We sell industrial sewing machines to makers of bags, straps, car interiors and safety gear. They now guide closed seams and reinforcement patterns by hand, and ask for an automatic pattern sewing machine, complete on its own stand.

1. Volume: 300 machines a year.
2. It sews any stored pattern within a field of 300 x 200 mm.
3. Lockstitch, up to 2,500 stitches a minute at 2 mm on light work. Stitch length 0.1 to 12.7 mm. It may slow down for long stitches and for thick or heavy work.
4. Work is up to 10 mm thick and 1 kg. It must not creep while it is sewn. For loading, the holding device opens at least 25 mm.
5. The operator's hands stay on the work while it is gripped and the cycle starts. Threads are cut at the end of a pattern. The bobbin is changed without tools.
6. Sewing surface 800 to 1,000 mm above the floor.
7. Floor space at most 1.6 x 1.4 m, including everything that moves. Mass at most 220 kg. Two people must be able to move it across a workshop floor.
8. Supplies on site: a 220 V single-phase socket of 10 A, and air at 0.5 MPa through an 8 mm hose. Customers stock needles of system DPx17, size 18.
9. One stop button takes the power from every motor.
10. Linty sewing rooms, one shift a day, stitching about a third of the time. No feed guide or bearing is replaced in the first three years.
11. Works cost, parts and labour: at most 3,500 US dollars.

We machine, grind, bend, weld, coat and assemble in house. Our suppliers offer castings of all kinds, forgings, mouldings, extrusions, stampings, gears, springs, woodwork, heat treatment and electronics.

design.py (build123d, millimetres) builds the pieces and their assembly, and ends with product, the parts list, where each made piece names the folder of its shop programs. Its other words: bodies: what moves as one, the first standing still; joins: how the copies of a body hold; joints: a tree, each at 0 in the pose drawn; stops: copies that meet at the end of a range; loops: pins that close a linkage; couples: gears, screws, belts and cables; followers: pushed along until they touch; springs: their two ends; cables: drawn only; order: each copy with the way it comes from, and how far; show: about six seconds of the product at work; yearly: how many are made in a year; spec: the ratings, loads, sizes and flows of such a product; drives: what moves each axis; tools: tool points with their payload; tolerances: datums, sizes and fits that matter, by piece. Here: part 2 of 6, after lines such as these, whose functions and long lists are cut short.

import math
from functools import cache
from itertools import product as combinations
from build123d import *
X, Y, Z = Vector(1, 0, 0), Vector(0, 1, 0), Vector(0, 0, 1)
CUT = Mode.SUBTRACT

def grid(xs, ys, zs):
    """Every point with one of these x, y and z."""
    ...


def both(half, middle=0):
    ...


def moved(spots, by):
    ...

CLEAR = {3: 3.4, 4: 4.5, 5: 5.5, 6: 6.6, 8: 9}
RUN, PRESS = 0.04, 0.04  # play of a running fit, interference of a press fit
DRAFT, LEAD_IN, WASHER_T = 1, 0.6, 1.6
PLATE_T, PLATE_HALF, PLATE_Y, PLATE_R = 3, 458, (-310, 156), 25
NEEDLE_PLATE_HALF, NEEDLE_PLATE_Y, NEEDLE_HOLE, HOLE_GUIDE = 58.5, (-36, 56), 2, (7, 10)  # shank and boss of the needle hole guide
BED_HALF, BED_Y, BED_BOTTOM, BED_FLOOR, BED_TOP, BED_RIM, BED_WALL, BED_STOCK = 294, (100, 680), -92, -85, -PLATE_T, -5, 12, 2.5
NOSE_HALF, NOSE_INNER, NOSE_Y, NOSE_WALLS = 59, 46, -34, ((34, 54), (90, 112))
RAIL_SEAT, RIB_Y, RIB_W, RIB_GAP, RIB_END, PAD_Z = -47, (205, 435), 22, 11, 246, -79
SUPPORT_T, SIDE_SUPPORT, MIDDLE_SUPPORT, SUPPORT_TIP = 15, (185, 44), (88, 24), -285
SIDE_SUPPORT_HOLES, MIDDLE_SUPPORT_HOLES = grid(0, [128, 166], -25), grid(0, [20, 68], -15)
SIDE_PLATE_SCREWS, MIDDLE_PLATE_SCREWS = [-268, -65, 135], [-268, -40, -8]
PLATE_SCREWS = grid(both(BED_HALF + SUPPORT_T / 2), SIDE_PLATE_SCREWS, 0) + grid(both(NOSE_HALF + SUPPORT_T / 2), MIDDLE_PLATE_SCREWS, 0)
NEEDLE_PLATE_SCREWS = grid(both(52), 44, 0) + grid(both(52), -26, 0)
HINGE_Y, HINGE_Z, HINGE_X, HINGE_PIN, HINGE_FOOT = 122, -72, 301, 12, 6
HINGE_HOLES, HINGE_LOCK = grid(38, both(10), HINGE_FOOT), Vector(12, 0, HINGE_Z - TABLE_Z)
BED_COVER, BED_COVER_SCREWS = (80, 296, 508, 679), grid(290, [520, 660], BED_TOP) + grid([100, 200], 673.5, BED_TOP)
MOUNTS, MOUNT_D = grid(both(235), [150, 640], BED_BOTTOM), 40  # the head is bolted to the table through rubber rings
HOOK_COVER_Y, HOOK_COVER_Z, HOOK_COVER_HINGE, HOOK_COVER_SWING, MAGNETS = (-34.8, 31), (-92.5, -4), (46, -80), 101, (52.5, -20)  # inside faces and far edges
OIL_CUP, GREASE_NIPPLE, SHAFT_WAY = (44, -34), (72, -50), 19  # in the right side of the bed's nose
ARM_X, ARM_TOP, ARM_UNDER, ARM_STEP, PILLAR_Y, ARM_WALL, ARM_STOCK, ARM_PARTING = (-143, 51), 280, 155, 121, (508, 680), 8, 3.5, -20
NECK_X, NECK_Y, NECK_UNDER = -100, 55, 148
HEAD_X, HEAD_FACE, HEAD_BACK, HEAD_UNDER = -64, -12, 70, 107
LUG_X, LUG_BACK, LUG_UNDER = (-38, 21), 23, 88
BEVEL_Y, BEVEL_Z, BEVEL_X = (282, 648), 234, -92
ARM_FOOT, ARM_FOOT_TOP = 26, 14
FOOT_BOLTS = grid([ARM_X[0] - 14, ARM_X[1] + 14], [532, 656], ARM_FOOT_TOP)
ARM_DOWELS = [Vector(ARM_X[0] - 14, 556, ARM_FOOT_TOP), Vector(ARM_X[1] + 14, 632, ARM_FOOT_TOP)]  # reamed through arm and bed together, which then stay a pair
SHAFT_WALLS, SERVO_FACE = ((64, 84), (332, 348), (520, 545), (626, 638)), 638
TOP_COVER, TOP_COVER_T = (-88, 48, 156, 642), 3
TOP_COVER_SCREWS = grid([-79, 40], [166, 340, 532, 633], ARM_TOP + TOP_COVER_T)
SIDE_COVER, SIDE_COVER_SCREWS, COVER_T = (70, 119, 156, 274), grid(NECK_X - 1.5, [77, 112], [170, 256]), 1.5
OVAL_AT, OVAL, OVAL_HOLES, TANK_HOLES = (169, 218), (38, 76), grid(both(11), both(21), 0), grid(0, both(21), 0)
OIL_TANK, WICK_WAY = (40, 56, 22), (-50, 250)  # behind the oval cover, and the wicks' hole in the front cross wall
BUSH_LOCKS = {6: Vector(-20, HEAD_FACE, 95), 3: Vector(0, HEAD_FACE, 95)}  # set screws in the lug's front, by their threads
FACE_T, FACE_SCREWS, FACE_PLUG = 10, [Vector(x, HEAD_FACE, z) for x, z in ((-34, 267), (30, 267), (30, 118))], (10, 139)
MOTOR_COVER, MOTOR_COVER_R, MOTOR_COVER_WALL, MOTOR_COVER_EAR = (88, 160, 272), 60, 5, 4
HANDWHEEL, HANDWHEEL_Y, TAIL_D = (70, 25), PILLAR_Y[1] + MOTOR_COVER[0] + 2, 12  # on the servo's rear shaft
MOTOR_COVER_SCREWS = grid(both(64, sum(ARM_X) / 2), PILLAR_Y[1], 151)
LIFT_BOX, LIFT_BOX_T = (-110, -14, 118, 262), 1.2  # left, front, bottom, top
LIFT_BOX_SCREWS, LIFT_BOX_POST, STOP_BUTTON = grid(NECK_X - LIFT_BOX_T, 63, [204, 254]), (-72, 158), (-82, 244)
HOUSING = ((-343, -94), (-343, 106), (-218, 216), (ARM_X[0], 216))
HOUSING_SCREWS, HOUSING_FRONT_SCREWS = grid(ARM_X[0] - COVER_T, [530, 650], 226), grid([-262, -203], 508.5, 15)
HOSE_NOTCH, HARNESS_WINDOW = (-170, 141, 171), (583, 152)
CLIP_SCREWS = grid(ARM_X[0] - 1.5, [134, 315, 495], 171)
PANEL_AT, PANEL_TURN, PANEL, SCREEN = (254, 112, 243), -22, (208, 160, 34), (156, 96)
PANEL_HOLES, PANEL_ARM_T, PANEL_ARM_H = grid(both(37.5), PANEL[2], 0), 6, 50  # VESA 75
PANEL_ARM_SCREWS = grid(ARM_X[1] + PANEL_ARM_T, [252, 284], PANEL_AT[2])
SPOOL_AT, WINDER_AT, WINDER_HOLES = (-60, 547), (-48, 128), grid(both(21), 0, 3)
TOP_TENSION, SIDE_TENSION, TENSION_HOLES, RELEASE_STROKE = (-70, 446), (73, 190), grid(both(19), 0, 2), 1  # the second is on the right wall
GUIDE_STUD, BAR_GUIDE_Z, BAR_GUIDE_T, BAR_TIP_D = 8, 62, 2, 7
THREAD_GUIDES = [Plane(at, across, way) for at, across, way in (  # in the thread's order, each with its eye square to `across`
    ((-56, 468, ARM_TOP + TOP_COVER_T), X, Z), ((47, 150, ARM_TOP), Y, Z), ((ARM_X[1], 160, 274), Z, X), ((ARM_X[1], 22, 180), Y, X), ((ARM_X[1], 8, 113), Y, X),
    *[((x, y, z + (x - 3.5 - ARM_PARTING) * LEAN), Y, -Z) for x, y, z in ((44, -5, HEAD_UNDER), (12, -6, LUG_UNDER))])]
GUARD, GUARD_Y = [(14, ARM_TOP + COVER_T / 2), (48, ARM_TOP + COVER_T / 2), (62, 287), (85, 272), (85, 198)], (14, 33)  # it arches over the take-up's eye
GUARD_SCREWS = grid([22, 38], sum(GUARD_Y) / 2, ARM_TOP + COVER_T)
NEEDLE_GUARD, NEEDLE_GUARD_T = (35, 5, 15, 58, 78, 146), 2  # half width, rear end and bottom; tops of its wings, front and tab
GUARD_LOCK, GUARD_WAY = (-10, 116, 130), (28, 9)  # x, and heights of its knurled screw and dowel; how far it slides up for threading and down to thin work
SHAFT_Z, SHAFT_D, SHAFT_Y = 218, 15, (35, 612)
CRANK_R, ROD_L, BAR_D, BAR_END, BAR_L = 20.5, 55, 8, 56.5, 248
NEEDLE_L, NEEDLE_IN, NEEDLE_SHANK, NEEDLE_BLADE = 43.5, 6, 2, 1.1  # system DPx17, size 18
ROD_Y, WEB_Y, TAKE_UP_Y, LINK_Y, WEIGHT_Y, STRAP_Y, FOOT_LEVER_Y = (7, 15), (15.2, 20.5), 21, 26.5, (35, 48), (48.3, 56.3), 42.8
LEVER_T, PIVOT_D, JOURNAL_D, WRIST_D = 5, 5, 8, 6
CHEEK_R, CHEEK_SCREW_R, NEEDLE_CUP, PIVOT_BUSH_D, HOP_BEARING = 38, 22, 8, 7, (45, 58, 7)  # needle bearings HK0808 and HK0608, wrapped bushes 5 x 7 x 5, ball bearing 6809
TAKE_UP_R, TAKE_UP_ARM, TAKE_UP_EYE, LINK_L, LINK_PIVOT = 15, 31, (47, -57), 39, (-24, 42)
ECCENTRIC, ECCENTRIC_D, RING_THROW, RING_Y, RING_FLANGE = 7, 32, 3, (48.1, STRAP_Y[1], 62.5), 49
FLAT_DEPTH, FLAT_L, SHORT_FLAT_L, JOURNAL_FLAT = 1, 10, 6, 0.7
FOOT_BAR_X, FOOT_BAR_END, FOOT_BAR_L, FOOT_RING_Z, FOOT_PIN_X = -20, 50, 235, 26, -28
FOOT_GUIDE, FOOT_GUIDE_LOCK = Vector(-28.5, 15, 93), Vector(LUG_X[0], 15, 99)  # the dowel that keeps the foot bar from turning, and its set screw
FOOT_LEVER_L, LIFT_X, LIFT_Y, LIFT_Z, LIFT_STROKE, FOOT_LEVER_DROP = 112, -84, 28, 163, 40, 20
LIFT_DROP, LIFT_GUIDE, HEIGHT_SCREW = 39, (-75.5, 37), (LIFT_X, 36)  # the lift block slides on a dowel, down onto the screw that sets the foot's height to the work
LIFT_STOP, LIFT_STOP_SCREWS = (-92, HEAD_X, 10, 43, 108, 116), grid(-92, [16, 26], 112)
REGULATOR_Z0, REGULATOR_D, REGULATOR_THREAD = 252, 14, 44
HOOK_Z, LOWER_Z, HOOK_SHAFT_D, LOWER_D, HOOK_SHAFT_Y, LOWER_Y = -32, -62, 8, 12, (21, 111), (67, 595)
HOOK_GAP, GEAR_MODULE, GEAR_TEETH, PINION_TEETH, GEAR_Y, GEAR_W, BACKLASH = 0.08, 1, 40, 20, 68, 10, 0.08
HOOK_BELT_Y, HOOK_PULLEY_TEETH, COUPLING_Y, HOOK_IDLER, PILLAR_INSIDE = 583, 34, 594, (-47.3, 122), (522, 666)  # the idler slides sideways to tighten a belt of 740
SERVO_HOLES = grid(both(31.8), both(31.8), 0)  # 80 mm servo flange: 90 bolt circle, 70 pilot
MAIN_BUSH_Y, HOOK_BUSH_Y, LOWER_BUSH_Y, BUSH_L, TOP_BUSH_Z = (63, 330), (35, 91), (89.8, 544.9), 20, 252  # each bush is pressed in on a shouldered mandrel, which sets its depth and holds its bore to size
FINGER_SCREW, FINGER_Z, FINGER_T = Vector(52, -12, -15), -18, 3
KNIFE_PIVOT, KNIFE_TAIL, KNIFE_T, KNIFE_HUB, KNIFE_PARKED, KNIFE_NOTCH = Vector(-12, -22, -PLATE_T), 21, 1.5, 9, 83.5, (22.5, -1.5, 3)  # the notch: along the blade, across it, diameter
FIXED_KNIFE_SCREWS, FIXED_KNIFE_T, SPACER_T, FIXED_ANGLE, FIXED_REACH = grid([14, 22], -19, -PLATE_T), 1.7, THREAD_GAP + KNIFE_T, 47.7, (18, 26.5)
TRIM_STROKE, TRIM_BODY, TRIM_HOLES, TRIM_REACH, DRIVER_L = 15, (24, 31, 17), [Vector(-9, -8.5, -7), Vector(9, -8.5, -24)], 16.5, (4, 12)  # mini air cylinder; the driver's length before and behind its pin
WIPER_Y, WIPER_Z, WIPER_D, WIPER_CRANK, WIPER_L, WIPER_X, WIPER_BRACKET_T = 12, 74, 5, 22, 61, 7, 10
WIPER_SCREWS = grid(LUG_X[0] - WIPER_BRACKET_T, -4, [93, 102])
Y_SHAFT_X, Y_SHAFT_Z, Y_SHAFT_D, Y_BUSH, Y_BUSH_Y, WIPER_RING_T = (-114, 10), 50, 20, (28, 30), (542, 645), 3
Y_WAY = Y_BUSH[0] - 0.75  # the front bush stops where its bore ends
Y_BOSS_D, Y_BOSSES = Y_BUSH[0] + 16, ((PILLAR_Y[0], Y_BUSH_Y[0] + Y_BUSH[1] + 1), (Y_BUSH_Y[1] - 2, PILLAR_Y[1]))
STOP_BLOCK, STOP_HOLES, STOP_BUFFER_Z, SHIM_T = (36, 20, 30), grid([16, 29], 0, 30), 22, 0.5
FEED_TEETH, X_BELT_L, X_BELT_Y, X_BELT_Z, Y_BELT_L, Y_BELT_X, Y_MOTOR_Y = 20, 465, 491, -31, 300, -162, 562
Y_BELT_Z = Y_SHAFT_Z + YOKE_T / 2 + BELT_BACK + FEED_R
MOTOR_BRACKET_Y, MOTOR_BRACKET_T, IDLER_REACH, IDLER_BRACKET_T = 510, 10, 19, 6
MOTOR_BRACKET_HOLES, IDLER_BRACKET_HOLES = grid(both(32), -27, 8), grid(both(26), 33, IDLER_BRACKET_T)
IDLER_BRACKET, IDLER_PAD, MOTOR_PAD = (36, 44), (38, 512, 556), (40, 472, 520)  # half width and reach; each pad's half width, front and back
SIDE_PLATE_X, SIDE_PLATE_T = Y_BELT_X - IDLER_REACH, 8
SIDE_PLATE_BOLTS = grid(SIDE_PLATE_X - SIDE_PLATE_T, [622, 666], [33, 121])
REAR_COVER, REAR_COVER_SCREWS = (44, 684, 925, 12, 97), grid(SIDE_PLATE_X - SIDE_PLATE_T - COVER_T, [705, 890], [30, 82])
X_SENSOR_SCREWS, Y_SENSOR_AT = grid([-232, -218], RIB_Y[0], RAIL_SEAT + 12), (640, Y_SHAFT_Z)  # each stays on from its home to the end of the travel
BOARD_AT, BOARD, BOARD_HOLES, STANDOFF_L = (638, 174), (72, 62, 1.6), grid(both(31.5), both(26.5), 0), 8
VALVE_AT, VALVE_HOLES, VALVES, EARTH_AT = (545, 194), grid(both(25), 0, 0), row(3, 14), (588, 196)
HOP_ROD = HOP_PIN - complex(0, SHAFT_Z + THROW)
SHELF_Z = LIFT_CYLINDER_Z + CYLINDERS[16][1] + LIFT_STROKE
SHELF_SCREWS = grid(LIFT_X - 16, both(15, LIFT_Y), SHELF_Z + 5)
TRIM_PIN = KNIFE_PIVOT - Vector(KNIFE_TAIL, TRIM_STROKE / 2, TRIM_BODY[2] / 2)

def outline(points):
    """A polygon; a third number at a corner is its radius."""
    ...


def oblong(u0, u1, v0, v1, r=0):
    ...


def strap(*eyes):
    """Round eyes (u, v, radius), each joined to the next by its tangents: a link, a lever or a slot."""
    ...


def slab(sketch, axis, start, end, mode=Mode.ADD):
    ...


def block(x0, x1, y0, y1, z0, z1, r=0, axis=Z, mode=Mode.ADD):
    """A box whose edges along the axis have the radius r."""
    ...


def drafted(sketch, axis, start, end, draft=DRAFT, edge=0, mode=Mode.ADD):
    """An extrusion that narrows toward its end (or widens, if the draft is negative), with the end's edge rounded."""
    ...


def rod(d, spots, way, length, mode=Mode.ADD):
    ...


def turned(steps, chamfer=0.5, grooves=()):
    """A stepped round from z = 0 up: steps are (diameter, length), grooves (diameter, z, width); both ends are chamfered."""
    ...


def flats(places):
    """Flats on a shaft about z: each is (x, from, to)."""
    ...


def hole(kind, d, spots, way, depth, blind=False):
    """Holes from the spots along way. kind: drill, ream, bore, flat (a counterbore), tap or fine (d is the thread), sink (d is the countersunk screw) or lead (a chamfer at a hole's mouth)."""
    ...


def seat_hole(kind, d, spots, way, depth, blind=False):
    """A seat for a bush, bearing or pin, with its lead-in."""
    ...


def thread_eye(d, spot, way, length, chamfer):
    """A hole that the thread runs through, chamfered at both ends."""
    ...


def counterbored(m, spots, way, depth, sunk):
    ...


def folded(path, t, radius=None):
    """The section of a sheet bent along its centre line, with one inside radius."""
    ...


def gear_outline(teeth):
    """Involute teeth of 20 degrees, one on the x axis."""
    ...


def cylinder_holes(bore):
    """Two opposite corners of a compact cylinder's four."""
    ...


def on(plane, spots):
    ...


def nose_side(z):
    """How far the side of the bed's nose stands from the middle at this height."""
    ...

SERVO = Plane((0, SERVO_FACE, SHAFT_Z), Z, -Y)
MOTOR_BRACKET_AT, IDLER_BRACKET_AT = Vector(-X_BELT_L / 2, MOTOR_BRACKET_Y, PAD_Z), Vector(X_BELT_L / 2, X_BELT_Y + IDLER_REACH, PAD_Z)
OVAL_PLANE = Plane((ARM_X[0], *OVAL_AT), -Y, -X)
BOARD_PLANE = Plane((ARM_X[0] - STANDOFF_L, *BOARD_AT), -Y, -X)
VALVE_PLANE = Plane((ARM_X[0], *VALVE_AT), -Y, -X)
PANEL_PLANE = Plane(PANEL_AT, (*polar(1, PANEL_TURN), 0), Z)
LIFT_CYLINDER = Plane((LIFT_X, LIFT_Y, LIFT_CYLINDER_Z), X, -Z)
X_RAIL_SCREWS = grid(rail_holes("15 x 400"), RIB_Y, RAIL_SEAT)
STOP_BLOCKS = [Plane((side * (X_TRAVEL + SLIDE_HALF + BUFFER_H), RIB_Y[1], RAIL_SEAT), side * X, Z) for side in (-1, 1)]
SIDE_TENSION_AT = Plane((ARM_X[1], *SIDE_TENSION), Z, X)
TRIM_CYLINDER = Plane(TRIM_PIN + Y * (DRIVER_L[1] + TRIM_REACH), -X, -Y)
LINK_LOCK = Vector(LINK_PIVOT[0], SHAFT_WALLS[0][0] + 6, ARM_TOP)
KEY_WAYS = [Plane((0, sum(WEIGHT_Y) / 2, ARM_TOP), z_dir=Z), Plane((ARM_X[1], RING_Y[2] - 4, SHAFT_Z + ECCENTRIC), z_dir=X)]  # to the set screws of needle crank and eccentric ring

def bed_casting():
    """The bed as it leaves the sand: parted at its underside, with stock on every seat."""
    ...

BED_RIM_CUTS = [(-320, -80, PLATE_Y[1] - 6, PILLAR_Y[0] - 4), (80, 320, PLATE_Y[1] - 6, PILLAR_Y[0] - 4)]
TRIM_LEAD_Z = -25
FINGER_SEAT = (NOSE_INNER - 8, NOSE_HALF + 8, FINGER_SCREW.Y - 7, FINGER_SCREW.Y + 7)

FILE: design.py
def make_bed():
    (hook_wall, gear_box), (gear_end, tub) = NOSE_WALLS
    with BuildPart() as bed:
        add(bed_casting())
        block(-320, 320, -60, 700, BED_TOP, 10, mode=CUT)
        for x0, x1, y0, y1 in BED_RIM_CUTS:  # the cover sheets pass over the rims
            block(x0, x1, y0, y1, BED_RIM, 10, mode=CUT)
        for y in RIB_Y:
            block(-RIB_END - 2, RIB_END + 2, y - RIB_W, y + RIB_W, RAIL_SEAT, 0, mode=CUT)
        block(*both(MOTOR_PAD[0] + 1, MOTOR_BRACKET_AT.X), MOTOR_PAD[1] - 2, MOTOR_PAD[2] + 2, PAD_Z, -60, mode=CUT)
        block(*both(IDLER_PAD[0] + 2, IDLER_BRACKET_AT.X), IDLER_PAD[1] - 2, IDLER_PAD[2] + 2, PAD_Z, -60, mode=CUT)
        block(*FINGER_SEAT, FINGER_Z, 0, mode=CUT)
        for side in (-1, 1):  # ledges for the plate supports
            block(*sorted((side * BED_HALF, side * (BED_HALF + 30))), 80, SIDE_SUPPORT[0] + 10, BED_TOP - SIDE_SUPPORT[1], 0, 9, mode=CUT)
            block(*sorted((side * NOSE_HALF, side * (NOSE_HALF + 30))), -60, MIDDLE_SUPPORT[0], BED_TOP - MIDDLE_SUPPORT[1], 0, 9, mode=CUT)
            hole("tap", 8, moved(SIDE_SUPPORT_HOLES, X * side * BED_HALF), -X * side, 14)
            hole("tap", 6, moved(MIDDLE_SUPPORT_HOLES, X * side * NOSE_HALF), -X * side, 14)
            hole("ream", HINGE_PIN, Vector(side * (BED_HALF + 4), HINGE_Y, HINGE_Z), -X * side, 17)
        hole("tap", 3, X_RAIL_SCREWS + moved(X_SENSOR_SCREWS, Z * -12), -Z, 8, True)
        hole("tap", 5, [spot - Z * STOP_BLOCK[2] for plane in STOP_BLOCKS for spot in on(plane, STOP_HOLES)], -Z, 12, True)
        hole("tap", 4, moved(NEEDLE_PLATE_SCREWS, Z * BED_TOP) + BED_COVER_SCREWS + [FINGER_SCREW - Z * FINGER_T], -Z, 9, True)
        hole("tap", 8, moved(FOOT_BOLTS, Z * (BED_TOP - ARM_FOOT_TOP)), -Z, 17, True)
        hole("ream", 8, moved(ARM_DOWELS, Z * (BED_TOP - ARM_FOOT_TOP)), -Z, 13, True)
        hole("tap", 6, [Vector(at.X + spot.X, at.Y + spot.Y, PAD_Z) for at, spots in ((MOTOR_BRACKET_AT, MOTOR_BRACKET_HOLES), (IDLER_BRACKET_AT, IDLER_BRACKET_HOLES)) for spot in spots], -Z, PAD_Z - BED_BOTTOM)
        hole("tap", 6, MOUNTS, Z, BED_FLOOR - BED_BOTTOM)
        hole("ream", HOOK_SHAFT_D + 4, Vector(0, hook_wall - 3, HOOK_Z), Y, tub - hook_wall + 6)
        hole("ream", LOWER_D + 6, Vector(0, hook_wall - 3, LOWER_Z), Y, tub - hook_wall + 6)
        hole("ream", LOWER_D + 6, Vector(0, BED_Y[1], LOWER_Z), -Y, BED_Y[1] - PILLAR_Y[0] + 2)
        hole("drill", SHAFT_WAY, Vector(0, hook_wall - 3, LOWER_Z), Y, gear_box - hook_wall + 6)  # the lower bushes are pressed straight in through these ways
        hole("drill", SHAFT_WAY, Vector(0, BED_Y[1], LOWER_Z), -Y, 22)
        for d, y, z, way in ((HOOK_SHAFT_D + 4, hook_wall - 0.7, HOOK_Z, Y), (HOOK_SHAFT_D + 4, tub + 0.7, HOOK_Z, -Y), (LOWER_D + 6, gear_end + 1.2, LOWER_Z, Y), (LOWER_D + 6, LOWER_BUSH_Y[1] + BUSH_L - 2.3, LOWER_Z, -Y)):
            hole("lead", d, Vector(0, y, z), way, LEAD_IN + 0.2)
        hole("drill", 11, Vector(TRIM_PIN.X, hook_wall - 3, TRIM_LEAD_Z), Y, tub - hook_wall + 6)
        hole("drill", 7, Vector(nose_side(BED_BOTTOM), *OIL_CUP), -X, nose_side(BED_BOTTOM))  # the wick's way to the hook's bush
        hole("fine", 8, Vector(nose_side(BED_BOTTOM), *OIL_CUP), -X, 11)
        hole("tap", 6, Vector(nose_side(BED_BOTTOM), *GREASE_NIPPLE), -X, 18)
        for side in (-1, 1):
            hole("tap", 4, Vector(side * nose_side(BED_BOTTOM), *HOOK_COVER_HINGE), -X * side, 8, True)
    return bed.part


def make_work_plate():
    with BuildPart() as plate:
        slab(outline([(-PLATE_HALF, PLATE_Y[0], PLATE_R), (PLATE_HALF, PLATE_Y[0], PLATE_R), (PLATE_HALF, PLATE_Y[1], 3), (-PLATE_HALF, PLATE_Y[1], 3)]), Z, -PLATE_T, 0)
        block(*both(NEEDLE_PLATE_HALF + 0.3), NEEDLE_PLATE_Y[0] - 0.3, NEEDLE_PLATE_Y[1] + 0.3, -PLATE_T, 0, 5, mode=CUT)
        hole("sink", 4, PLATE_SCREWS, -Z, PLATE_T)
    return plate.part


def make_bed_cover():
    with BuildPart() as cover:
        block(*BED_COVER, 0, COVER_T, 6)
        hole("drill", CLEAR[4], moved(BED_COVER_SCREWS, -Z * BED_TOP), Z, COVER_T)
    return cover.part


HOOK_COVER_X = nose_side(HOOK_COVER_HINGE[1]) + 0.1


def make_hook_cover():
    """Shuts the front and the underside of the hook's pocket; it swings down to change the bobbin."""
    (front, rear), (floor, top), (y, z), e = HOOK_COVER_Y, HOOK_COVER_Z, HOOK_COVER_HINGE, COVER_T / 2
    ear = HOOK_COVER_X + 5
    with BuildPart() as cover:
        slab(folded([(-ear, z + 8), (-ear, floor - e), (ear, floor - e), (ear, z + 8)], COVER_T), Y, front + 5, rear)
        slab(folded([(0, floor - e), (front - e, floor - e), (front - e, top)], COVER_T), X, -NEEDLE_PLATE_HALF, NEEDLE_PLATE_HALF)
        for x in both(ear):
            slab(strap((rear - 10, z, 8), (y, z, 8)), X, x - e, x + e)
            hole("drill", PIVOT_D + 0.2, Vector(x - e, y, z), X, COVER_T)
    return cover.part


def make_needle_plate():
    with BuildPart() as plate:
        block(*both(NEEDLE_PLATE_HALF), *NEEDLE_PLATE_Y, -PLATE_T, 0, 5)
        seat_hole("ream", HOLE_GUIDE[0], Vector(0, 0, 0), -Z, PLATE_T)
        hole("sink", 4, NEEDLE_PLATE_SCREWS, -Z, PLATE_T)
        hole("sink", 3, moved(on(TRIM_CYLINDER, TRIM_HOLES), Z * PLATE_T), -Z, PLATE_T)
        hole("tap", 3, [KNIFE_PIVOT, *FIXED_KNIFE_SCREWS], Z, PLATE_T)
    return plate.part


def plate_support(rear, depth, tip, knee, bolt, bolts, screws):
    """A tapering bar under the work plate; its top edge lies on z = 0."""
    with BuildPart() as bar:
        slab(outline([(rear, 0), (rear, -depth), (knee, -depth, 200), (SUPPORT_TIP, -tip, tip / 2), (SUPPORT_TIP, 0)]), X, -SUPPORT_T / 2, SUPPORT_T / 2)
        hole("drill", CLEAR[bolt], moved(bolts, Vector(-SUPPORT_T / 2, 0, PLATE_T)), X, SUPPORT_T)
        hole("tap", 4, grid(0, screws, 0), -Z, 9, True)
    return bar.part


def make_side_support():
    return plate_support(*SIDE_SUPPORT, 26, -40, 8, SIDE_SUPPORT_HOLES, SIDE_PLATE_SCREWS)


def make_middle_support():
    return plate_support(MIDDLE_SUPPORT[0] - 10, MIDDLE_SUPPORT[1], 14, -90, 6, MIDDLE_SUPPORT_HOLES, MIDDLE_PLATE_SCREWS)


def make_hinge_block():
    with BuildPart() as hinge:
        slab(outline([(0, 0), (48, 0), (48, HINGE_FOOT), (24, HINGE_FOOT, 5.5), (24, 44), (0, 44)]), Y, -18, 18)
        hole("ream", HINGE_PIN, Vector(0, 0, HINGE_LOCK.Z), X, 24)
        hole("tap", 6, HINGE_LOCK - Y * 18, Y, 14)
        hole("sink", 5, HINGE_HOLES, -Z, HINGE_FOOT)
    return hinge.part


def make_hinge_pin():
    with BuildPart() as pin:
        turned([(HINGE_PIN - RUN, 43), (18, 4)])
    return pin.part


# ======== Arm
ARM_WINDOWS = [  # openings that the core leaves: the axis they look along, their section, and their span
    (Y, (HEAD_X + ARM_WALL, ARM_X[1] - ARM_WALL, 128, 258), (HEAD_FACE - 30, 0)),
    *[(Z, (-76, 30, y0, y1), (255, ARM_TOP + 30)) for y0, y1 in ((178, 329), (351, 519), (541, 625))],
    (Z, (ARM_X[0] + ARM_WALL, ARM_X[1] - ARM_WALL, *PILLAR_INSIDE), (-35, 20)),
    (Y, (-44, 44, SHAFT_Z - 44, SHAFT_Z + 44), (SERVO_FACE + 2, PILLAR_Y[1] + 30))]
ARM_PORTS = [  # cored openings in the side walls: y0, y1, z0, z1, and from which x to which
    (17.5, 29.5, 204, 270, 35, ARM_X[1] + 20), (38, 52, 116, 170, HEAD_X + 14, HEAD_X - 20),
    (86, 104, 184, 244, NECK_X + 14, NECK_X - 20), (OVAL_AT[0] - 6.5, OVAL_AT[0] + 6.5, OVAL_AT[1] - 16, OVAL_AT[1] + 16, ARM_X[0] + 14, ARM_X[0] - 20),
    (HARNESS_WINDOW[0] - 15, HARNESS_WINDOW[0] + 15, HARNESS_WINDOW[1] - 18, HARNESS_WINDOW[1] + 18, ARM_X[0] + 14, ARM_X[0] - 20)]


@cache
def arm_skin():
    """The arm's outside as it leaves the sand: parted lengthwise, with stock on top, face, rear and foot."""
    top, face, rear, bottom = ARM_TOP + ARM_STOCK, HEAD_FACE - ARM_STOCK, PILLAR_Y[1] + ARM_STOCK, BED_TOP - ARM_STOCK
    throat = [(rear, top), (rear, bottom), (PILLAR_Y[0], bottom), (PILLAR_Y[0], ARM_UNDER, 20)]
    head = [(HEAD_BACK, HEAD_UNDER, 8), (face, HEAD_UNDER), (face, top)]
    lug = outline([(face, LUG_UNDER), (LUG_BACK, LUG_UNDER, 5), (LUG_BACK, 120), (face, 120)])
    foot = oblong(PILLAR_Y[0] + 6, PILLAR_Y[1] - 6, bottom, ARM_FOOT_TOP + 4, 3)
    with BuildPart() as skin:
        drafted(outline(throat + [(ARM_STEP, ARM_UNDER, 10), (ARM_STEP, top)]), X, ARM_PARTING, ARM_X[0], edge=4)
        drafted(outline([(ARM_STEP + 20, top), (ARM_STEP + 20, ARM_UNDER), (ARM_STEP, NECK_UNDER), (NECK_Y, NECK_UNDER), (NECK_Y, top)]), X, ARM_PARTING, NECK_X)
        drafted(outline([(HEAD_BACK, top)] + head), X, ARM_PARTING, HEAD_X)
        drafted(outline(throat + [(ARM_STEP + 20, ARM_UNDER), (ARM_STEP, NECK_UNDER), (HEAD_BACK, NECK_UNDER)] + head), X, ARM_PARTING, ARM_X[1])
        for x, toe in zip(LUG_X, (ARM_X[0] - ARM_FOOT, ARM_X[1] + ARM_FOOT)):
            drafted(lug, X, ARM_PARTING, x, edge=2)
            drafted(foot, X, ARM_PARTING, toe)
        # the long bevel on the upper left edge; its ends lean out for draft
        loft([Plane.YZ.offset(x) * oblong(BEVEL_Y[0] - lean, BEVEL_Y[1] + lean, z, top + 20) for x, z, lean in
              ((BEVEL_X + 10, ARM_TOP + 10 * (ARM_TOP - BEVEL_Z) / (BEVEL_X - ARM_X[0]), 0), (ARM_X[0] - 10, BEVEL_Z - 10 * (ARM_TOP - BEVEL_Z) / (BEVEL_X - ARM_X[0]), 4))], ruled=True, mode=CUT)
    return skin.part


@cache
def arm_core():
    """The hollow of the arm, with its prints."""
    left, right, roof, floor = ARM_X[0] + ARM_WALL, ARM_X[1] - ARM_WALL, ARM_TOP - 10, ARM_UNDER + ARM_WALL + 2
    bevelled = lambda low: outline([(left, low, 6), (right, low, 6), (right, roof, 6), (BEVEL_X + 1, roof, 6), (left, BEVEL_Z - 4, 6)])
    front, middle, rear, servo = SHAFT_WALLS
    with BuildPart() as core:
        block(HEAD_X + ARM_WALL, right, 5, front[0], HEAD_UNDER + 9, roof, 5, Y)
        slab(outline([(HEAD_X + ARM_WALL, HEAD_UNDER + 9, 5), (22, HEAD_UNDER + 9), (22, 128), (right, 128, 5), (right, 258, 5), (HEAD_X + ARM_WALL, 258, 5)]), Y, HEAD_FACE - ARM_STOCK, 5)
        block(NECK_X + ARM_WALL, right, front[1], ARM_STEP + 16, floor, roof, 6, Y)
        block(left, right, ARM_STEP + 11, BEVEL_Y[0] - 12, floor, roof, 6, Y)
        slab(bevelled(floor), Y, BEVEL_Y[0] - 12, middle[0])
        slab(bevelled(floor), Y, middle[1], rear[0])
        slab(bevelled(floor), Y, rear[1], servo[0])
        block(left, right, *PILLAR_INSIDE, 20, floor - 12, 6)
        block(left, right, rear[1], servo[0], floor - 20, floor + 10)
        block(left, -52, servo[0], PILLAR_INSIDE[1], floor - 20, BEVEL_Z - 10, 6, Y)
        for axis, (a0, a1, b0, b1), (c0, c1) in ARM_WINDOWS:
            slab(oblong(a0, a1, b0, b1, 6), axis, c0, c1)
        for y0, y1, z0, z1, x0, x1 in ARM_PORTS:
            drafted(oblong(y0, y1, z0, z1, 5), X, x0, x1)
        for x in Y_SHAFT_X:  # bosses for the linear bushes
            for y0, y1 in Y_BOSSES:
                rod(Y_BOSS_D, Vector(x, y0, Y_SHAFT_Z), Y, y1 - y0, CUT)
                block(*sorted((x, left if x < 0 else right)), y0, y1, Y_SHAFT_Z - 12, Y_SHAFT_Z + 12, mode=CUT)
    return core.part


SERVO_SEAT, IDLER_SLOT = (-42.5, 42.5, SHAFT_Z - 42.5, SHAFT_Z + 42.5, 9.5), [(x, HOOK_IDLER[1], 5) for x in both(4, HOOK_IDLER[0])]


def wall_taps(m, x, spots):
    """Threads in the side wall at x: right through it, or blind where a cross wall stands behind."""
    way, depth = X if x < ARM_PARTING else -X, ARM_WALL + m - 2
    for at in [Vector(x, spot.Y, spot.Z) for spot in spots]:
        hole("tap", m, at, way, depth, not arm_core().is_inside(at + way * depth))


def make_arm():
    front, middle, rear, servo = SHAFT_WALLS
    with BuildPart() as arm:
        add(arm_skin())
        add(arm_core(), mode=CUT)
        block(-200, 100, HEAD_FACE, PILLAR_Y[1], BED_TOP, ARM_TOP, mode=Mode.INTERSECT)
        slab(oblong(*SERVO_SEAT), Y, SERVO_FACE, SERVO_FACE + 10, CUT)
        rod(70, Vector(0, servo[0] - 1, SHAFT_Z), Y, 16, CUT)
        hole("tap", 5, on(SERVO, SERVO_HOLES), -Y, servo[1] - servo[0])
        seat_hole("ream", SHAFT_D + 6, Vector(0, middle[1], SHAFT_Z), -Y, middle[1] - middle[0] + 1)  # both bushes' seats are reamed in line from the rear, on a bar piloted in the ball bearing's
        hole("ream", SHAFT_D + 6, Vector(0, front[1] + 1, SHAFT_Z), -Y, front[1] - front[0] + 2)
        hole("lead", SHAFT_D + 6, Vector(0, front[0], SHAFT_Z), Y, LEAD_IN)
        hole("drill", 25, Vector(0, rear[1], SHAFT_Z), -Y, rear[1] - rear[0] + 1)
        seat_hole("bore", 31.98, Vector(0, rear[1], SHAFT_Z), -Y, 9)  # ball bearing 6002, N7
        hole("flat", Y_WAY, grid(Y_SHAFT_X, PILLAR_Y[1], Y_SHAFT_Z), -Y, PILLAR_Y[1] - PILLAR_Y[0] + 1)
        seat_hole("bore", Y_BUSH[0], grid(Y_SHAFT_X, PILLAR_Y[1], Y_SHAFT_Z), -Y, PILLAR_Y[1] - Y_BUSH_Y[0])  # KH2030, H7
        seat_hole("ream", BAR_D + 4, Vector(0, 0, ARM_TOP), -Z, 23)
        hole("ream", BAR_D + 4, grid([FOOT_BAR_X, 0], 0, LUG_UNDER + 29), -Z, 30)
        hole("lead", BAR_D + 4, grid([FOOT_BAR_X, 0], 0, LUG_UNDER), Z, LEAD_IN + 0.2)
        for m, spot in BUSH_LOCKS.items():
            hole("tap", m, spot, Y, -HEAD_FACE - BAR_D / 2)
        hole("drill", 8, Vector(WICK_WAY[0], front[0] - 1, WICK_WAY[1]), Y, front[1] - front[0] + 2)
        hole("drill", CLEAR[4], on(OVAL_PLANE, TANK_HOLES), X, ARM_WALL + 1)
        slab(strap(*IDLER_SLOT), Y, PILLAR_INSIDE[1] - 1, PILLAR_Y[1], CUT)  # slot for the hook belt's idler
        hole("tap", REGULATOR_D, Vector(FOOT_BAR_X, 0, ARM_TOP), -Z, 23)
        seat_hole("ream", 8, Vector(LINK_PIVOT[0], front[0], SHAFT_Z + LINK_PIVOT[1]), Y, 12, True)
        hole("drill", 11, Vector(LINK_PIVOT[0], HEAD_FACE, SHAFT_Z + LINK_PIVOT[1]), Y, 18)  # way to the link's pivot
        hole("tap", 5, LINK_LOCK, -Z, ARM_TOP - SHAFT_Z - LINK_PIVOT[1] - 3)
        for way in KEY_WAYS:
            hole("drill", 10, way.origin, -way.z_dir, 11)
        hole("ream", PIVOT_D, Vector(FOOT_GUIDE.X, FOOT_GUIDE.Y, LUG_UNDER), Z, 29)
        hole("tap", 4, FOOT_GUIDE_LOCK, X, 8.5)
        hole("drill", CLEAR[8], moved(FOOT_BOLTS, Z * (BED_TOP - ARM_FOOT_TOP)), Z, 20)
        for x, side in zip(ARM_X, (-1, 1)):  # the flanges' tops, for the bolts' heads
            block(*sorted((x, x + side * 2 * ARM_FOOT)), *PILLAR_Y, ARM_FOOT_TOP, ARM_FOOT_TOP + 10, mode=CUT)
        hole("ream", 8, ARM_DOWELS, -Z, ARM_FOOT_TOP - BED_TOP)
        hole("tap", 5, FACE_SCREWS, Y, 9, True)
        hole("tap", 5, MOTOR_COVER_SCREWS, -Y, 9, True)
        hole("drill", 22, Vector(-92, PILLAR_Y[1] + ARM_STOCK, 196), -Y, 19)  # for the servo's leads
        hole("tap", 4, moved(TOP_COVER_SCREWS, -Z * TOP_COVER_T) + moved(WINDER_HOLES, Vector(*WINDER_AT, ARM_TOP - 3)), -Z, 8, True)
        wall_taps(4, ARM_X[0], HOUSING_SCREWS + CLIP_SCREWS + on(VALVE_PLANE, VALVE_HOLES) + [Vector(0, *EARTH_AT)])
        wall_taps(3, ARM_X[0], on(OVAL_PLANE, OVAL_HOLES) + on(BOARD_PLANE, BOARD_HOLES))
        wall_taps(6, ARM_X[0], SIDE_PLATE_BOLTS)
        wall_taps(4, NECK_X, SIDE_COVER_SCREWS + LIFT_BOX_SCREWS)
        wall_taps(4, HEAD_X, SHELF_SCREWS + LIFT_STOP_SCREWS + [Vector(0, 1, LIFT_BOX_POST[1])])
        hole("tap", 3, moved(WIPER_SCREWS, X * WIPER_BRACKET_T), X, 7, True)
        wall_taps(6, ARM_X[1], PANEL_ARM_SCREWS)
        wall_taps(4, ARM_X[1], on(SIDE_TENSION_AT, TENSION_HOLES))
        hole("tap", 4, moved(GUARD_SCREWS, -Z * COVER_T), -Z, 11)
        for guide in THREAD_GUIDES[1:]:
            mouth = guide.origin + guide.z_dir * 0.3 * (guide.z_dir == -Z)
            hole("tap", 4, mouth, -guide.z_dir, GUIDE_STUD + 2, not arm_core().is_inside(mouth - guide.z_dir * (GUIDE_STUD + 3)))
    return arm.part

FACE_OUTLINE = [(HEAD_X, ARM_TOP, 8), (ARM_X[1], ARM_TOP, 8), (ARM_X[1], 150, 150), (42, HEAD_UNDER, 8), (HEAD_X + 4, HEAD_UNDER, 8), (HEAD_X, 150, 150)]


COVER_STOCK = 2.5
FACE_RECESS = [(-52, 255, 6), (40, 255, 6), (40, 154, 6), (-30, 154, 6), (-52, 168, 6)]


def face_cover_skin():
    """As it leaves the sand, in the head's x and z; its joint face will lie on y = 0."""
    with BuildPart() as cover:
        drafted(outline(FACE_OUTLINE), Y, COVER_STOCK, -FACE_T, 2, 3.5)
        drafted(outline([(-80, 166), (-24, 131, 6), (-24, 95), (-80, 95)]), Y, -FACE_T, -4, 10, mode=CUT)  # the cheek is scooped beside the foot bar
    return cover.part


def face_cover_core():
    with BuildPart() as core:
        drafted(outline(FACE_RECESS), Y, COVER_STOCK, -5, 10, 2)
    return core.part


def make_face_cover():
    with BuildPart() as cover:
        add(face_cover_skin())
        add(face_cover_core(), mode=CUT)
        block(-80, 80, 0, 5, 90, 300, mode=CUT)
        counterbored(5, moved(FACE_SCREWS, Y * (-HEAD_FACE - FACE_T)), Y, FACE_T, 5)
        hole("drill", 10, Vector(FACE_PLUG[0], -FACE_T, FACE_PLUG[1]), Y, FACE_T)
        hole("tap", 5, Vector(GUARD_LOCK[0], -FACE_T, GUARD_LOCK[1]), Y, FACE_T)
        seat_hole("ream", PIVOT_D - 0.03, Vector(GUARD_LOCK[0], -FACE_T, GUARD_LOCK[2]), Y, FACE_T)
    return cover.part


def hood(inset):
    """The motor cover's outside, or what lies a wall within it."""
    depth, low, high = MOTOR_COVER
    with BuildPart() as body:
        drafted(oblong(ARM_X[0] + inset, ARM_X[1] - inset, low + inset, high - inset), Y, -COVER_STOCK, depth - inset, 1.5)
        fillet(body.faces().sort_by(Axis.Y)[-1].edges().sort_by(Axis.Z)[-1], MOTOR_COVER_R - inset)
        fillet([e for e in body.edges() if e.center().Y > 1 and (abs(e.center().X - sum(ARM_X) / 2) > 1 or e.center().Z < low + 20)], 8 - inset)
    return body.part


def motor_cover_skin():
    """As it leaves the sand, in the head's x and z; its joint face will lie on y = 0."""
    with BuildPart() as cover:
        add(hood(0))
        for spot in MOTOR_COVER_SCREWS:  # ears
            drafted(strap((spot.X, spot.Z, 8), (spot.X, MOTOR_COVER[1] + 3, 10)), Y, -COVER_STOCK, MOTOR_COVER_EAR, 2)
    return cover.part


def make_motor_cover():
    with BuildPart() as cover:
        add(motor_cover_skin())
        add(hood(MOTOR_COVER_WALL), mode=CUT)
        block(-160, 80, -5, 0, 130, 300, mode=CUT)
        hole("drill", CLEAR[5], moved(MOTOR_COVER_SCREWS, -Y * PILLAR_Y[1]), Y, MOTOR_COVER_EAR)
        hole("drill", TAIL_D + 4, Vector(0, MOTOR_COVER[0], SHAFT_Z), -Y, MOTOR_COVER_WALL + 4)  # for the handwheel's shaft
    return cover.part


def make_top_cover():
    with BuildPart() as cover:
        block(*TOP_COVER, 0, TOP_COVER_T, 8)
        hole("sink", 4, moved(TOP_COVER_SCREWS, -Z * ARM_TOP), -Z, TOP_COVER_T)
        hole("drill", CLEAR[6], [Vector(*SPOOL_AT, 0), Vector(*TOP_TENSION, 0)], Z, TOP_COVER_T)
        hole("drill", CLEAR[4], THREAD_GUIDES[0].origin - Z * ARM_TOP, -Z, TOP_COVER_T)
    return cover.part


def make_side_cover():
    y0, y1, z0, z1 = SIDE_COVER
    with BuildPart() as cover:
        block(-COVER_T, 0, y0, y1, z0, z1, 3, X)
        hole("drill", CLEAR[4], moved(SIDE_COVER_SCREWS, -X * NECK_X), X, COVER_T)
    return cover.part


def make_take_up_guard():
    with BuildPart() as guard:
        slab(folded(GUARD, COVER_T), Y, *GUARD_Y)
        hole("drill", CLEAR[4], GUARD_SCREWS, -Z, COVER_T)
    return guard.part


def make_needle_guard():
    """Stands round the needle's front and sides, within the clamp frame's window wherever the feed is."""
    half, rear, low, wing, front, top = NEEDLE_GUARD
    face, t, (x, lock, pin), (up, down) = HEAD_FACE - FACE_T, NEEDLE_GUARD_T, GUARD_LOCK, GUARD_WAY
    flat = half - t / 2 - 4
    with BuildPart() as guard:
        slab(folded([(-half, rear), (-half, face - t / 2), (half, face - t / 2), (half, rear)], t, 4), Z, low, wing)
        slab(outline([(-flat, low), (flat, low), (flat, front, 5), (x + 11, front, 3), (x + 11, top, 5), (x - 11, top, 5), (x - 11, front, 3), (-flat, front, 5)]), Y, face - t, face)
        slab(strap(*[(x, z, CLEAR[5] / 2) for z in (lock - up, pin + down)]), Y, face - t, face, CUT)
    return guard.part


def make_oval_cover():
    w, h = OVAL
    with BuildPart() as cover:
        slab(strap(*[(0, v, w / 2) for v in both((h - w) / 2)]), Z, 0, TOP_COVER_T)
        hole("drill", CLEAR[3], OVAL_HOLES, Z, TOP_COVER_T)
        hole("drill", CLEAR[4], TANK_HOLES, Z, TOP_COVER_T)
        hole("tap", 4, Vector(0, 0, 0), Z, TOP_COVER_T)  # the oil tank is filled here
    return cover.part


def make_lift_cover():
    (left, front, low, high), t = LIFT_BOX, LIFT_BOX_T
    with BuildPart() as cover:
        slab(folded([(HEAD_X - 0.5, front + t / 2), (left + t / 2, front + t / 2), (left + t / 2, 49), (NECK_X - t / 2, 49), (NECK_X - t / 2, 68)], t), Z, low, high - 3)
        slab(folded([(left + t / 2, high - 20), (left + t / 2, high - t / 2), (HEAD_X - 0.5, high - t / 2)], t), Y, front + 3, 46)
        hole("drill", CLEAR[4], LIFT_BOX_SCREWS, X, t)
        hole("drill", CLEAR[4], Vector(LIFT_BOX_POST[0], front, LIFT_BOX_POST[1]), Y, t)
        hole("drill", 16.2, Vector(STOP_BUTTON[0], front, STOP_BUTTON[1]), Y, t)
    return cover.part


def make_cover_post():
    reach = LIFT_BOX[1] + LIFT_BOX_T
    with BuildPart() as post:
        block(-15, 0, reach, 7, -6, 6)
        hole("drill", CLEAR[4], Vector(0, 1, 0), -X, 15)
        hole("tap", 4, Vector(LIFT_BOX_POST[0] - HEAD_X, reach, 0), Y, 8, True)
    return post.part


def housing_wall(inset, bottom):
    """The section inside the rear housing, down to the bed."""
    (left, low), (_, knee), (shoulder, top), (right, _) = HOUSING
    return [(left + inset, low), (left + inset, knee - inset * 0.45), (shoulder + inset * 0.38, top - inset), (right - 0.5, top - inset), (right - 0.5, bottom), (-BED_HALF - 6, bottom), (-BED_HALF - 6, low)]


def make_housing():
    e = COVER_T / 2
    with BuildPart() as shell:
        path = housing_wall(e, 0)[:3] + [(ARM_X[0] - e, HOUSING[3][1] - e), (ARM_X[0] - e, BEVEL_Z - 1)]
        slab(folded(path, COVER_T), Y, MOTOR_BRACKET_Y, PILLAR_Y[1] - COVER_T)
        hole("drill", CLEAR[4], HOUSING_SCREWS, X, COVER_T)
    return shell.part


def hose_notch(wider=0):
    left, low, high = HOSE_NOTCH
    return oblong(left - wider, wider, low - wider, high + wider, 8 + wider)


def make_housing_front():
    with BuildPart() as plate:
        slab(outline(housing_wall(0, 1)), Y, -COVER_T, 0)
        slab(hose_notch(), Y, -COVER_T, 0, CUT)
        block(ARM_X[0] - ARM_FOOT - 2, 0, -COVER_T, 0, -5, 2, mode=CUT)
        hole("drill", CLEAR[4], moved(HOUSING_FRONT_SCREWS, -Y * MOTOR_BRACKET_Y), Y, COVER_T)
    return plate.part


def make_housing_back():
    with BuildPart() as plate:
        slab(outline(housing_wall(0, 1)), Y, 0, COVER_T)
        block(SIDE_PLATE_X - SIDE_PLATE_T - 2, 0, 0, COVER_T, REAR_COVER[3] + 2, REAR_COVER[4] - 2, mode=CUT)
        block(-400, -BED_HALF, 0, COVER_T, -120, HOUSING[0][1], mode=CUT)
    return plate.part


def make_rear_cover():
    (right, front, rear, low, high), e = REAR_COVER, COVER_T / 2
    left = SIDE_PLATE_X - SIDE_PLATE_T
    with BuildPart() as cover:
        slab(folded([(left - e, low), (left - e, high - e), (right, high - e), (right, low)], COVER_T), Y, front, rear - 4)
        slab(folded([(rear - 30, high - e), (rear - e, high - e), (rear - e, low)], COVER_T), X, left + 2.5, right - 3.5)
        hole("drill", CLEAR[4], REAR_COVER_SCREWS, X, COVER_T)
        hole("drill", 26, Vector(left, Y_MOTOR_Y + Y_BELT_L, Y_BELT_Z), -X, COVER_T)  # the idler's nut is set through it
    return cover.part


def make_rear_floor():
    right, front, rear, low, _ = REAR_COVER
    with BuildPart() as floor:
        block(SIDE_PLATE_X - SIDE_PLATE_T, right - COVER_T / 2, front, rear - COVER_T, low, low + COVER_T)
    return floor.part


def make_panel_arm():  # behind the head and the panel
    e = PANEL_ARM_T / 2
    tip, toward = PANEL_PLANE.from_local_coords((55, PANEL[2] + e, 0)), -PANEL_PLANE.x_dir
    corner = tip + toward * ((ARM_X[1] + e - tip.X) / toward.X)
    with BuildPart() as arm:
        slab(folded([(corner.X, PANEL_ARM_SCREWS[1].Y + 12), (corner.X, corner.Y), (tip.X, tip.Y)], PANEL_ARM_T), Z, *both(PANEL_ARM_H / 2, PANEL_AT[2]))
        hole("drill", CLEAR[6], PANEL_ARM_SCREWS, -X, PANEL_ARM_T)
        hole("drill", CLEAR[4], on(PANEL_PLANE, PANEL_HOLES), PANEL_PLANE.y_dir, PANEL_ARM_T)
    return arm.part


# ======== Stitch mechanism
COUPLING_SCREWS, GEAR_HUB, PINION_HUB, PINION_FLAT = (7.5, 32.5), (24, 11.5), (16, 13), 0.5
PULLEY_HUB, PULLEY_FLANGE, PULLEY_FACE = 8, 1.5, 17
PULLEY_MIDDLE = PULLEY_HUB + PULLEY_FLANGE + PULLEY_FACE / 2
PULLEY_SCREW_Y, PINION_Y = HOOK_BELT_Y - PULLEY_MIDDLE + PULLEY_HUB / 2, HOOK_BUSH_Y[0] + BUSH_L + RUN
MAIN_FLATS = [(side * (SHAFT_D / 2 - FLAT_DEPTH), *both(length / 2, y - SHAFT_Y[0])) for side, y, length in
              ((-1, sum(WEIGHT_Y) / 2, FLAT_L), (1, PULLEY_SCREW_Y, SHORT_FLAT_L), (1, COUPLING_Y + COUPLING_SCREWS[0], FLAT_L))]  # for crank, pulley and coupling
LOWER_FLATS = [(LOWER_D / 2 - FLAT_DEPTH, *both(SHORT_FLAT_L / 2, y - LOWER_Y[0])) for y in (GEAR_Y + GEAR_W + GEAR_HUB[1] / 2, PULLEY_SCREW_Y)]
HOOK_FLATS = [(HOOK_SHAFT_D / 2 - PINION_FLAT, *both(SHORT_FLAT_L / 2, PINION_Y + PINION_HUB[1] / 2 - HOOK_SHAFT_Y[0]))]


def plain_shaft(d, length, screw_flats=()):
    with BuildPart() as shaft:
        turned([(d, length)])
        flats(screw_flats)
    return shaft.part


def make_main_shaft():
    return plain_shaft(SHAFT_D, SHAFT_Y[1] - SHAFT_Y[0], MAIN_FLATS)


def make_lower_shaft():
    return plain_shaft(LOWER_D, LOWER_Y[1] - LOWER_Y[0], LOWER_FLATS)


def make_hook_shaft():
    """Pinion and collar locate it; the hook slides and turns on its end to set gap and timing. Oil runs from the front bush through it to the hook's race."""
    oil = HOOK_BUSH_Y[0] + BUSH_L / 2 - HOOK_SHAFT_Y[0]
    with BuildPart() as shaft:
        turned([(HOOK_SHAFT_D, HOOK_SHAFT_Y[1] - HOOK_SHAFT_Y[0])])
        flats(HOOK_FLATS)
        hole("drill", 3, Vector(0, 0, 0), Z, oil + 2, True)
        hole("drill", 2, Vector(HOOK_SHAFT_D / 2, 0, oil), -X, HOOK_SHAFT_D / 2)
    return shaft.part


def make_foot_bar():
    return plain_shaft(BAR_D, FOOT_BAR_L)


def make_needle_bar():
    tip = BAR_GUIDE_Z + BAR_GUIDE_T - BAR_END
    with BuildPart() as bar:
        turned([(BAR_TIP_D, tip), (BAR_D, BAR_L - tip)])
        hole("drill", NEEDLE_SHANK + 0.05, Vector(0, 0, 0), Z, NEEDLE_IN, True)
        hole("tap", 3, Vector(BAR_TIP_D / 2, 0, NEEDLE_IN / 2), -X, BAR_TIP_D)
    return bar.part


def make_bar_guide():
    """Pressed against the needle bar's shoulder; its eye lays the thread into the needle's groove."""
    with BuildPart() as guide:
        slab(strap((0, 0, 6), (0, -6.2, 2.5)), Z, 0, BAR_GUIDE_T)
        seat_hole("ream", BAR_TIP_D - 0.03, Vector(0, 0, BAR_GUIDE_T), -Z, BAR_GUIDE_T)
        thread_eye(1.6, Vector(0, -6.2, 0), Z, BAR_GUIDE_T, 0.4)
    return guide.part


def make_main_collar():
    with BuildPart() as ring:
        turned([(SHAFT_D + 11, 11)])
        hole("ream", SHAFT_D, Vector(0, 0, 11), -Z, 11)
        hole("tap", 5, Vector(0, SHAFT_D / 2 + 5.5, 5.5), -Y, 7)
    return ring.part


def make_crank():
    """Counterweight and foot eccentric in one, about the main shaft; the cheek balances all that turns with it and half of the needle bar."""
    (front, back), middle, boss, r = WEIGHT_Y, sum(WEIGHT_Y) / 2, TAKE_UP_Y + NEEDLE_CUP + 0.3, CHEEK_R + 2
    with BuildSketch() as cheek:
        Circle(CHEEK_R)
        add(outline([(-r, -3), (-11, 8, 5.5), (-8, 25, 7), (8, 25, 7), (11, 8, 5.5), (r, -3), (r, -r), (-r, -r)]), mode=Mode.INTERSECT)
    with BuildPart() as crank:
        slab(cheek.sketch, Y, front, back)
        rod(12, Vector(0, front, TAKE_UP_R), -Y, front - boss)
        rod(ECCENTRIC_D - RUN, Vector(0, back, ECCENTRIC), Y, RING_Y[2] - back)
        seat_hole("ream", SHAFT_D, Vector(0, RING_Y[2], 0), -Y, RING_Y[2] - front)
        seat_hole("ream", JOURNAL_D, Vector(0, boss, TAKE_UP_R), Y, back - 2.5 - boss, True)
        hole("tap", 4, Vector(0, middle, 25), -Z, 8)
        hole("drill", CLEAR[6], Vector(0, middle, -CHEEK_R), Z, CHEEK_R - CHEEK_SCREW_R, True)
        hole("tap", 6, Vector(0, middle, -CHEEK_SCREW_R), Z, CHEEK_SCREW_R - 5)
    return crank.part


def make_eccentric_ring():
    """About its rim, which carries the hop rod's ball bearing (k5)."""
    _, flange, back = [y - RING_Y[0] for y in RING_Y]
    with BuildPart() as ring:
        turned([(HOP_BEARING[0] + 0.01, flange), (RING_FLANGE, back - flange)])
        seat_hole("bore", ECCENTRIC_D, Vector(0, -RING_THROW, 0), Z, back)
        hole("tap", 3, Vector(RING_FLANGE / 2, -RING_THROW, (flange + back) / 2), -X, (RING_FLANGE - ECCENTRIC_D) / 2 + 1)
    return ring.part


JOURNALS = [(JOURNAL_D - 0.01, TAKE_UP_R, WEB_Y[1], WEIGHT_Y[1] - 3), (JOURNAL_D - 0.01, CRANK_R, ROD_Y[0], WEB_Y[0])]  # diameter, throw, from, to; both are h6, for needle bearings HK0808


def make_needle_crank(stock=0):
    """A web with the take-up's journal behind and the needle rod's in front; stock is what the grinder takes off them."""
    with BuildPart() as pin:
        slab(strap((0, TAKE_UP_R, 6.5), (0, CRANK_R, 6.5)), Y, *WEB_Y)
        for d, throw, front, back in JOURNALS:
            rod(d + stock, Vector(0, front, throw), Y, back - front)
        block(-5, 5, WEIGHT_Y[0] + 3, WEIGHT_Y[1], TAKE_UP_R + JOURNAL_D / 2 - JOURNAL_FLAT, TAKE_UP_R + JOURNAL_D, mode=CUT)  # flat for the set screw
    return pin.part


def make_needle_rod():
    t = ROD_Y[1] - ROD_Y[0]
    with BuildPart() as link:
        slab(strap((0, 0, 8.5), (ROD_L, 0, 7.5)), Z, 0, t)
        slab(strap((14, 0, 3.5), (ROD_L - 13, 0, 3.5)), Z, t - 3, t, CUT)
        seat_hole("ream", JOURNAL_D + 3.97, Vector(0, 0, t), -Z, t)  # needle bearings HK0808 and HK0608, R7
        seat_hole("ream", WRIST_D + 3.97, Vector(ROD_L, 0, t), -Z, t)
    return link.part


WRIST_PIN = (WRIST_D - 0.01, ROD_Y[0] - 0.2, ROD_Y[1] - 0.2)  # h6; diameter, from, to


def make_bar_clamp(stock=0):
    d, front, back = WRIST_PIN
    with BuildPart() as clamp:
        block(-7, 7, -10, front, -7, 7)
        rod(d + stock, Vector(0, front, 0), Y, back - front)
        seat_hole("ream", BAR_D, Vector(0, 0, 7), -Z, 14)
        hole("tap", 6, Vector(0, -10, 0), Y, 7.5)
    return clamp.part


def make_take_up_lever():
    with BuildPart() as lever:
        slab(strap((0, 0, 7), (TAKE_UP_ARM, 0, 5.5), (TAKE_UP_ARM + 4, -12, 3), (*TAKE_UP_EYE, 3)), Z, 0, LEVER_T)
        rod(JOURNAL_D + 10, Vector(0, 0, LEVER_T), -Z, NEEDLE_CUP)
        corners = [e for e in lever.edges().filter_by(Axis.Z) if abs(math.hypot(e.center().X, e.center().Y) - JOURNAL_D / 2 - 5) < 0.01 and abs(e.center().Y) > 1]
        fillet(corners + [lever.edges().filter_by(Axis.Z).sort_by_distance((TAKE_UP_ARM - 3, -5, LEVER_T / 2))[0]], 3.5)
        seat_hole("ream", JOURNAL_D + 3.98, Vector(0, 0, LEVER_T - NEEDLE_CUP), Z, NEEDLE_CUP)  # needle bearing HK0808
        seat_hole("ream", PIVOT_BUSH_D, Vector(TAKE_UP_ARM, 0, 0), Z, LEVER_T)
        thread_eye(2.5, Vector(*TAKE_UP_EYE, 0), Z, LEVER_T, 0.8)
    return lever.part


def make_take_up_link():
    with BuildPart() as link:
        slab(strap((0, 0, 5.5), (LINK_L / 2, 2, 3.5), (LINK_L, 0, 4.5)), Z, 0, LEVER_T)
        seat_hole("ream", PIVOT_BUSH_D, Vector(0, 0, 0), Z, LEVER_T)
        hole("tap", 4, Vector(LINK_L, 0, 0), Z, LEVER_T)
    return link.part


def make_link_post():
    length = SHAFT_WALLS[0][0] - 1 - LINK_Y - LEVER_T - 0.5
    with BuildPart() as post:
        turned([(10, length), (8 - RUN / 2, 12)])
        hole("tap", 4, Vector(0, 0, 0), Z, 10, True)
    return post.part


def make_hop_rod():
    t, (_, outer, width) = STRAP_Y[1] - STRAP_Y[0], HOP_BEARING
    with BuildPart() as link:
        rod(outer + 6, Vector(0, 0, 0), Z, t)
        slab(strap((0, 0, 8), (abs(HOP_ROD), 0, 5.5)), Z, 0, t)
        fillet([e for e in link.edges().filter_by(Axis.Z) if 0 < e.center().X - outer / 2 < 4 and abs(e.center().Y) > 1], 6)
        rod(outer - 4, Vector(0, 0, 0), Z, t, CUT)
        seat_hole("bore", outer - 0.02, Vector(0, 0, 0), Z, width)  # ball bearing 6809, N7
        hole("tap", 4, Vector(abs(HOP_ROD), 0, t), -Z, t)
    return link.part


def make_foot_lever():
    """The foot clamp's pin only lies in its notch: the lever lifts the foot, and the spring alone presses it down."""
    middle = FOOT_PIN_X - LIFT_X + 1
    with BuildPart() as lever:
        slab(strap((0, 0, 5.5), (middle, -3, 7), (FOOT_LEVER_L, 0, 5.5)), Z, 0, LEVER_T)
        block(*both(8, middle), -PIVOT_D / 2, 12, 0, LEVER_T, 2.5, mode=CUT)
        seat_hole("ream", PIVOT_BUSH_D, grid([0, FOOT_LEVER_L], 0, LEVER_T), -Z, LEVER_T)
    return lever.part


def make_foot_clamp():
    pin, back, guide = FOOT_PIN_X - FOOT_BAR_X, FOOT_LEVER_Y - 0.3, Vector(FOOT_GUIDE.X - FOOT_BAR_X, FOOT_GUIDE.Y)
    with BuildPart() as clamp:
        slab(outline([(pin - 6, -10), (7, -10), (7, 6.5), (pin + 5, 6.5, 3.5), (pin + 5, back), (pin - 6, back)]), Z, -7, 7)
        slab(strap(*[(guide.X * share, guide.Y * share, PIVOT_D / 2 + 0.05) for share in (0.95, 1.05)]), Z, -7, 7, CUT)
        seat_hole("ream", BAR_D, Vector(0, 0, 7), -Z, 14)
        hole("tap", 4, Vector(0, -10, 0), Y, 8)
        seat_hole("ream", PIVOT_D - 0.03, Vector(pin, back, 0), -Y, 11, True)
    return clamp.part


def make_inner_foot():
    """About the needle, with its sole on z = 0; its neck rises beside the needle bar's way."""
    socket, x, ring, front = FOOT_BAR_END - FOOT_RING_Z, FOOT_BAR_X, 2, -9
    with BuildPart() as foot:
        slab(outline([(3.5, 0), (3.5, ring), (-6.5, ring, 3.5), (x + 6.5, socket - 8, 3.5), (x + 6.5, socket + 12), (x - 7, socket + 12), (x - 7, socket - 5), (x + 1, socket - 8, 3.5), (-9.5, 0, 2)]), Y, front, 6)
        for side in (-1, 1):
            block(-30, 10, *sorted((3 * side, 10 * side)), -1, socket - 7, mode=CUT)
        hole("drill", 3, Vector(0, 0, 0), Z, ring)
        seat_hole("ream", BAR_D, Vector(x, 0, socket + 12), -Z, 12, True)
        hole("tap", 4, Vector(x, front, socket + 6), Y, 7)
    return foot.part


def make_presser_knob():
    with BuildPart() as knob:
        turned([(REGULATOR_D, 52), (20, 8)], 1, [(11, REGULATOR_THREAD, 52 - REGULATOR_THREAD)])
        hole("drill", BAR_D + 0.1, Vector(0, 0, 0), Z, REGULATOR_THREAD - 2, True)
    return knob.part


def make_lift_shelf():
    top = lambda spots: [Vector(spot.X - LIFT_X, spot.Y - LIFT_Y, 10) for spot in spots]
    wall, prong = HEAD_X - LIFT_X, LIFT_BOX[1] + LIFT_BOX_T - LIFT_Y  # the prong backs the cover beside the stop button
    with BuildPart() as shelf:
        slab(outline([(-16, 19), (-16, -19), (wall - 5, -19, 5.5), (wall - 5, prong), (wall, prong), (wall, 19)]), Z, 0, 10)
        counterbored(4, top(on(LIFT_CYLINDER, cylinder_holes(16))), -Z, 10, 4.5)
        hole("drill", CLEAR[4], moved(SHELF_SCREWS, -Vector(LIFT_X, LIFT_Y, SHELF_Z)), X, HEAD_X - LIFT_X + 16)
    return shelf.part


LIFT_PIVOT_Y = STRAP_Y[0] - 6


def make_lift_block():
    back = LIFT_PIVOT_Y - LIFT_Y
    with BuildPart() as lifter:
        block(-6, 14, -6, back, -6, 6)
        counterbored(4, Vector(0, 0, -6), Z, 12, 4.5)
        seat_hole("ream", 6.03, Vector(LIFT_GUIDE[0] - LIFT_X, LIFT_GUIDE[1] - LIFT_Y, -6), Z, 12)
        hole("tap", 4, Vector(0, back, 0), -Y, 6, True)
    return lifter.part


def make_lift_stop():
    x0, x1, _, _, low, high = LIFT_STOP
    with BuildPart() as stop:
        block(*LIFT_STOP)
        hole("drill", CLEAR[4], LIFT_STOP_SCREWS, X, x1 - x0)
        seat_hole("ream", 5.97, Vector(*LIFT_GUIDE, high), -Z, high - low)
        hole("tap", 5, Vector(*HEIGHT_SCREW, low), Z, high - low)
    return stop.part


def make_idler_post():
    length = PILLAR_INSIDE[1] - HOOK_BELT_Y - IDLER_REACH
    with BuildPart() as post:
        turned([(22, length)])
        hole("tap", 8, Vector(0, 0, 0), Z, 19, True)
        hole("tap", 8, Vector(0, 0, length), -Z, 19, True)
    return post.part


def spur_gear(teeth, bore, hub, hub_length, screw):
    with BuildPart() as gear:
        slab(gear_outline(teeth), Z, 0, GEAR_W)
        rod(hub, Vector(0, 0, GEAR_W), Z, hub_length)
        hole("ream", bore, Vector(0, 0, GEAR_W + hub_length), -Z, GEAR_W + hub_length)
        hole("tap", screw, Vector(hub / 2, 0, GEAR_W + hub_length / 2), -X, (hub - bore) / 2 + 1.5)
    return gear.part


def make_hook_gear():
    return spur_gear(GEAR_TEETH, LOWER_D, *GEAR_HUB, 5)


def make_hook_pinion():
    return spur_gear(PINION_TEETH, HOOK_SHAFT_D, *PINION_HUB, 4)
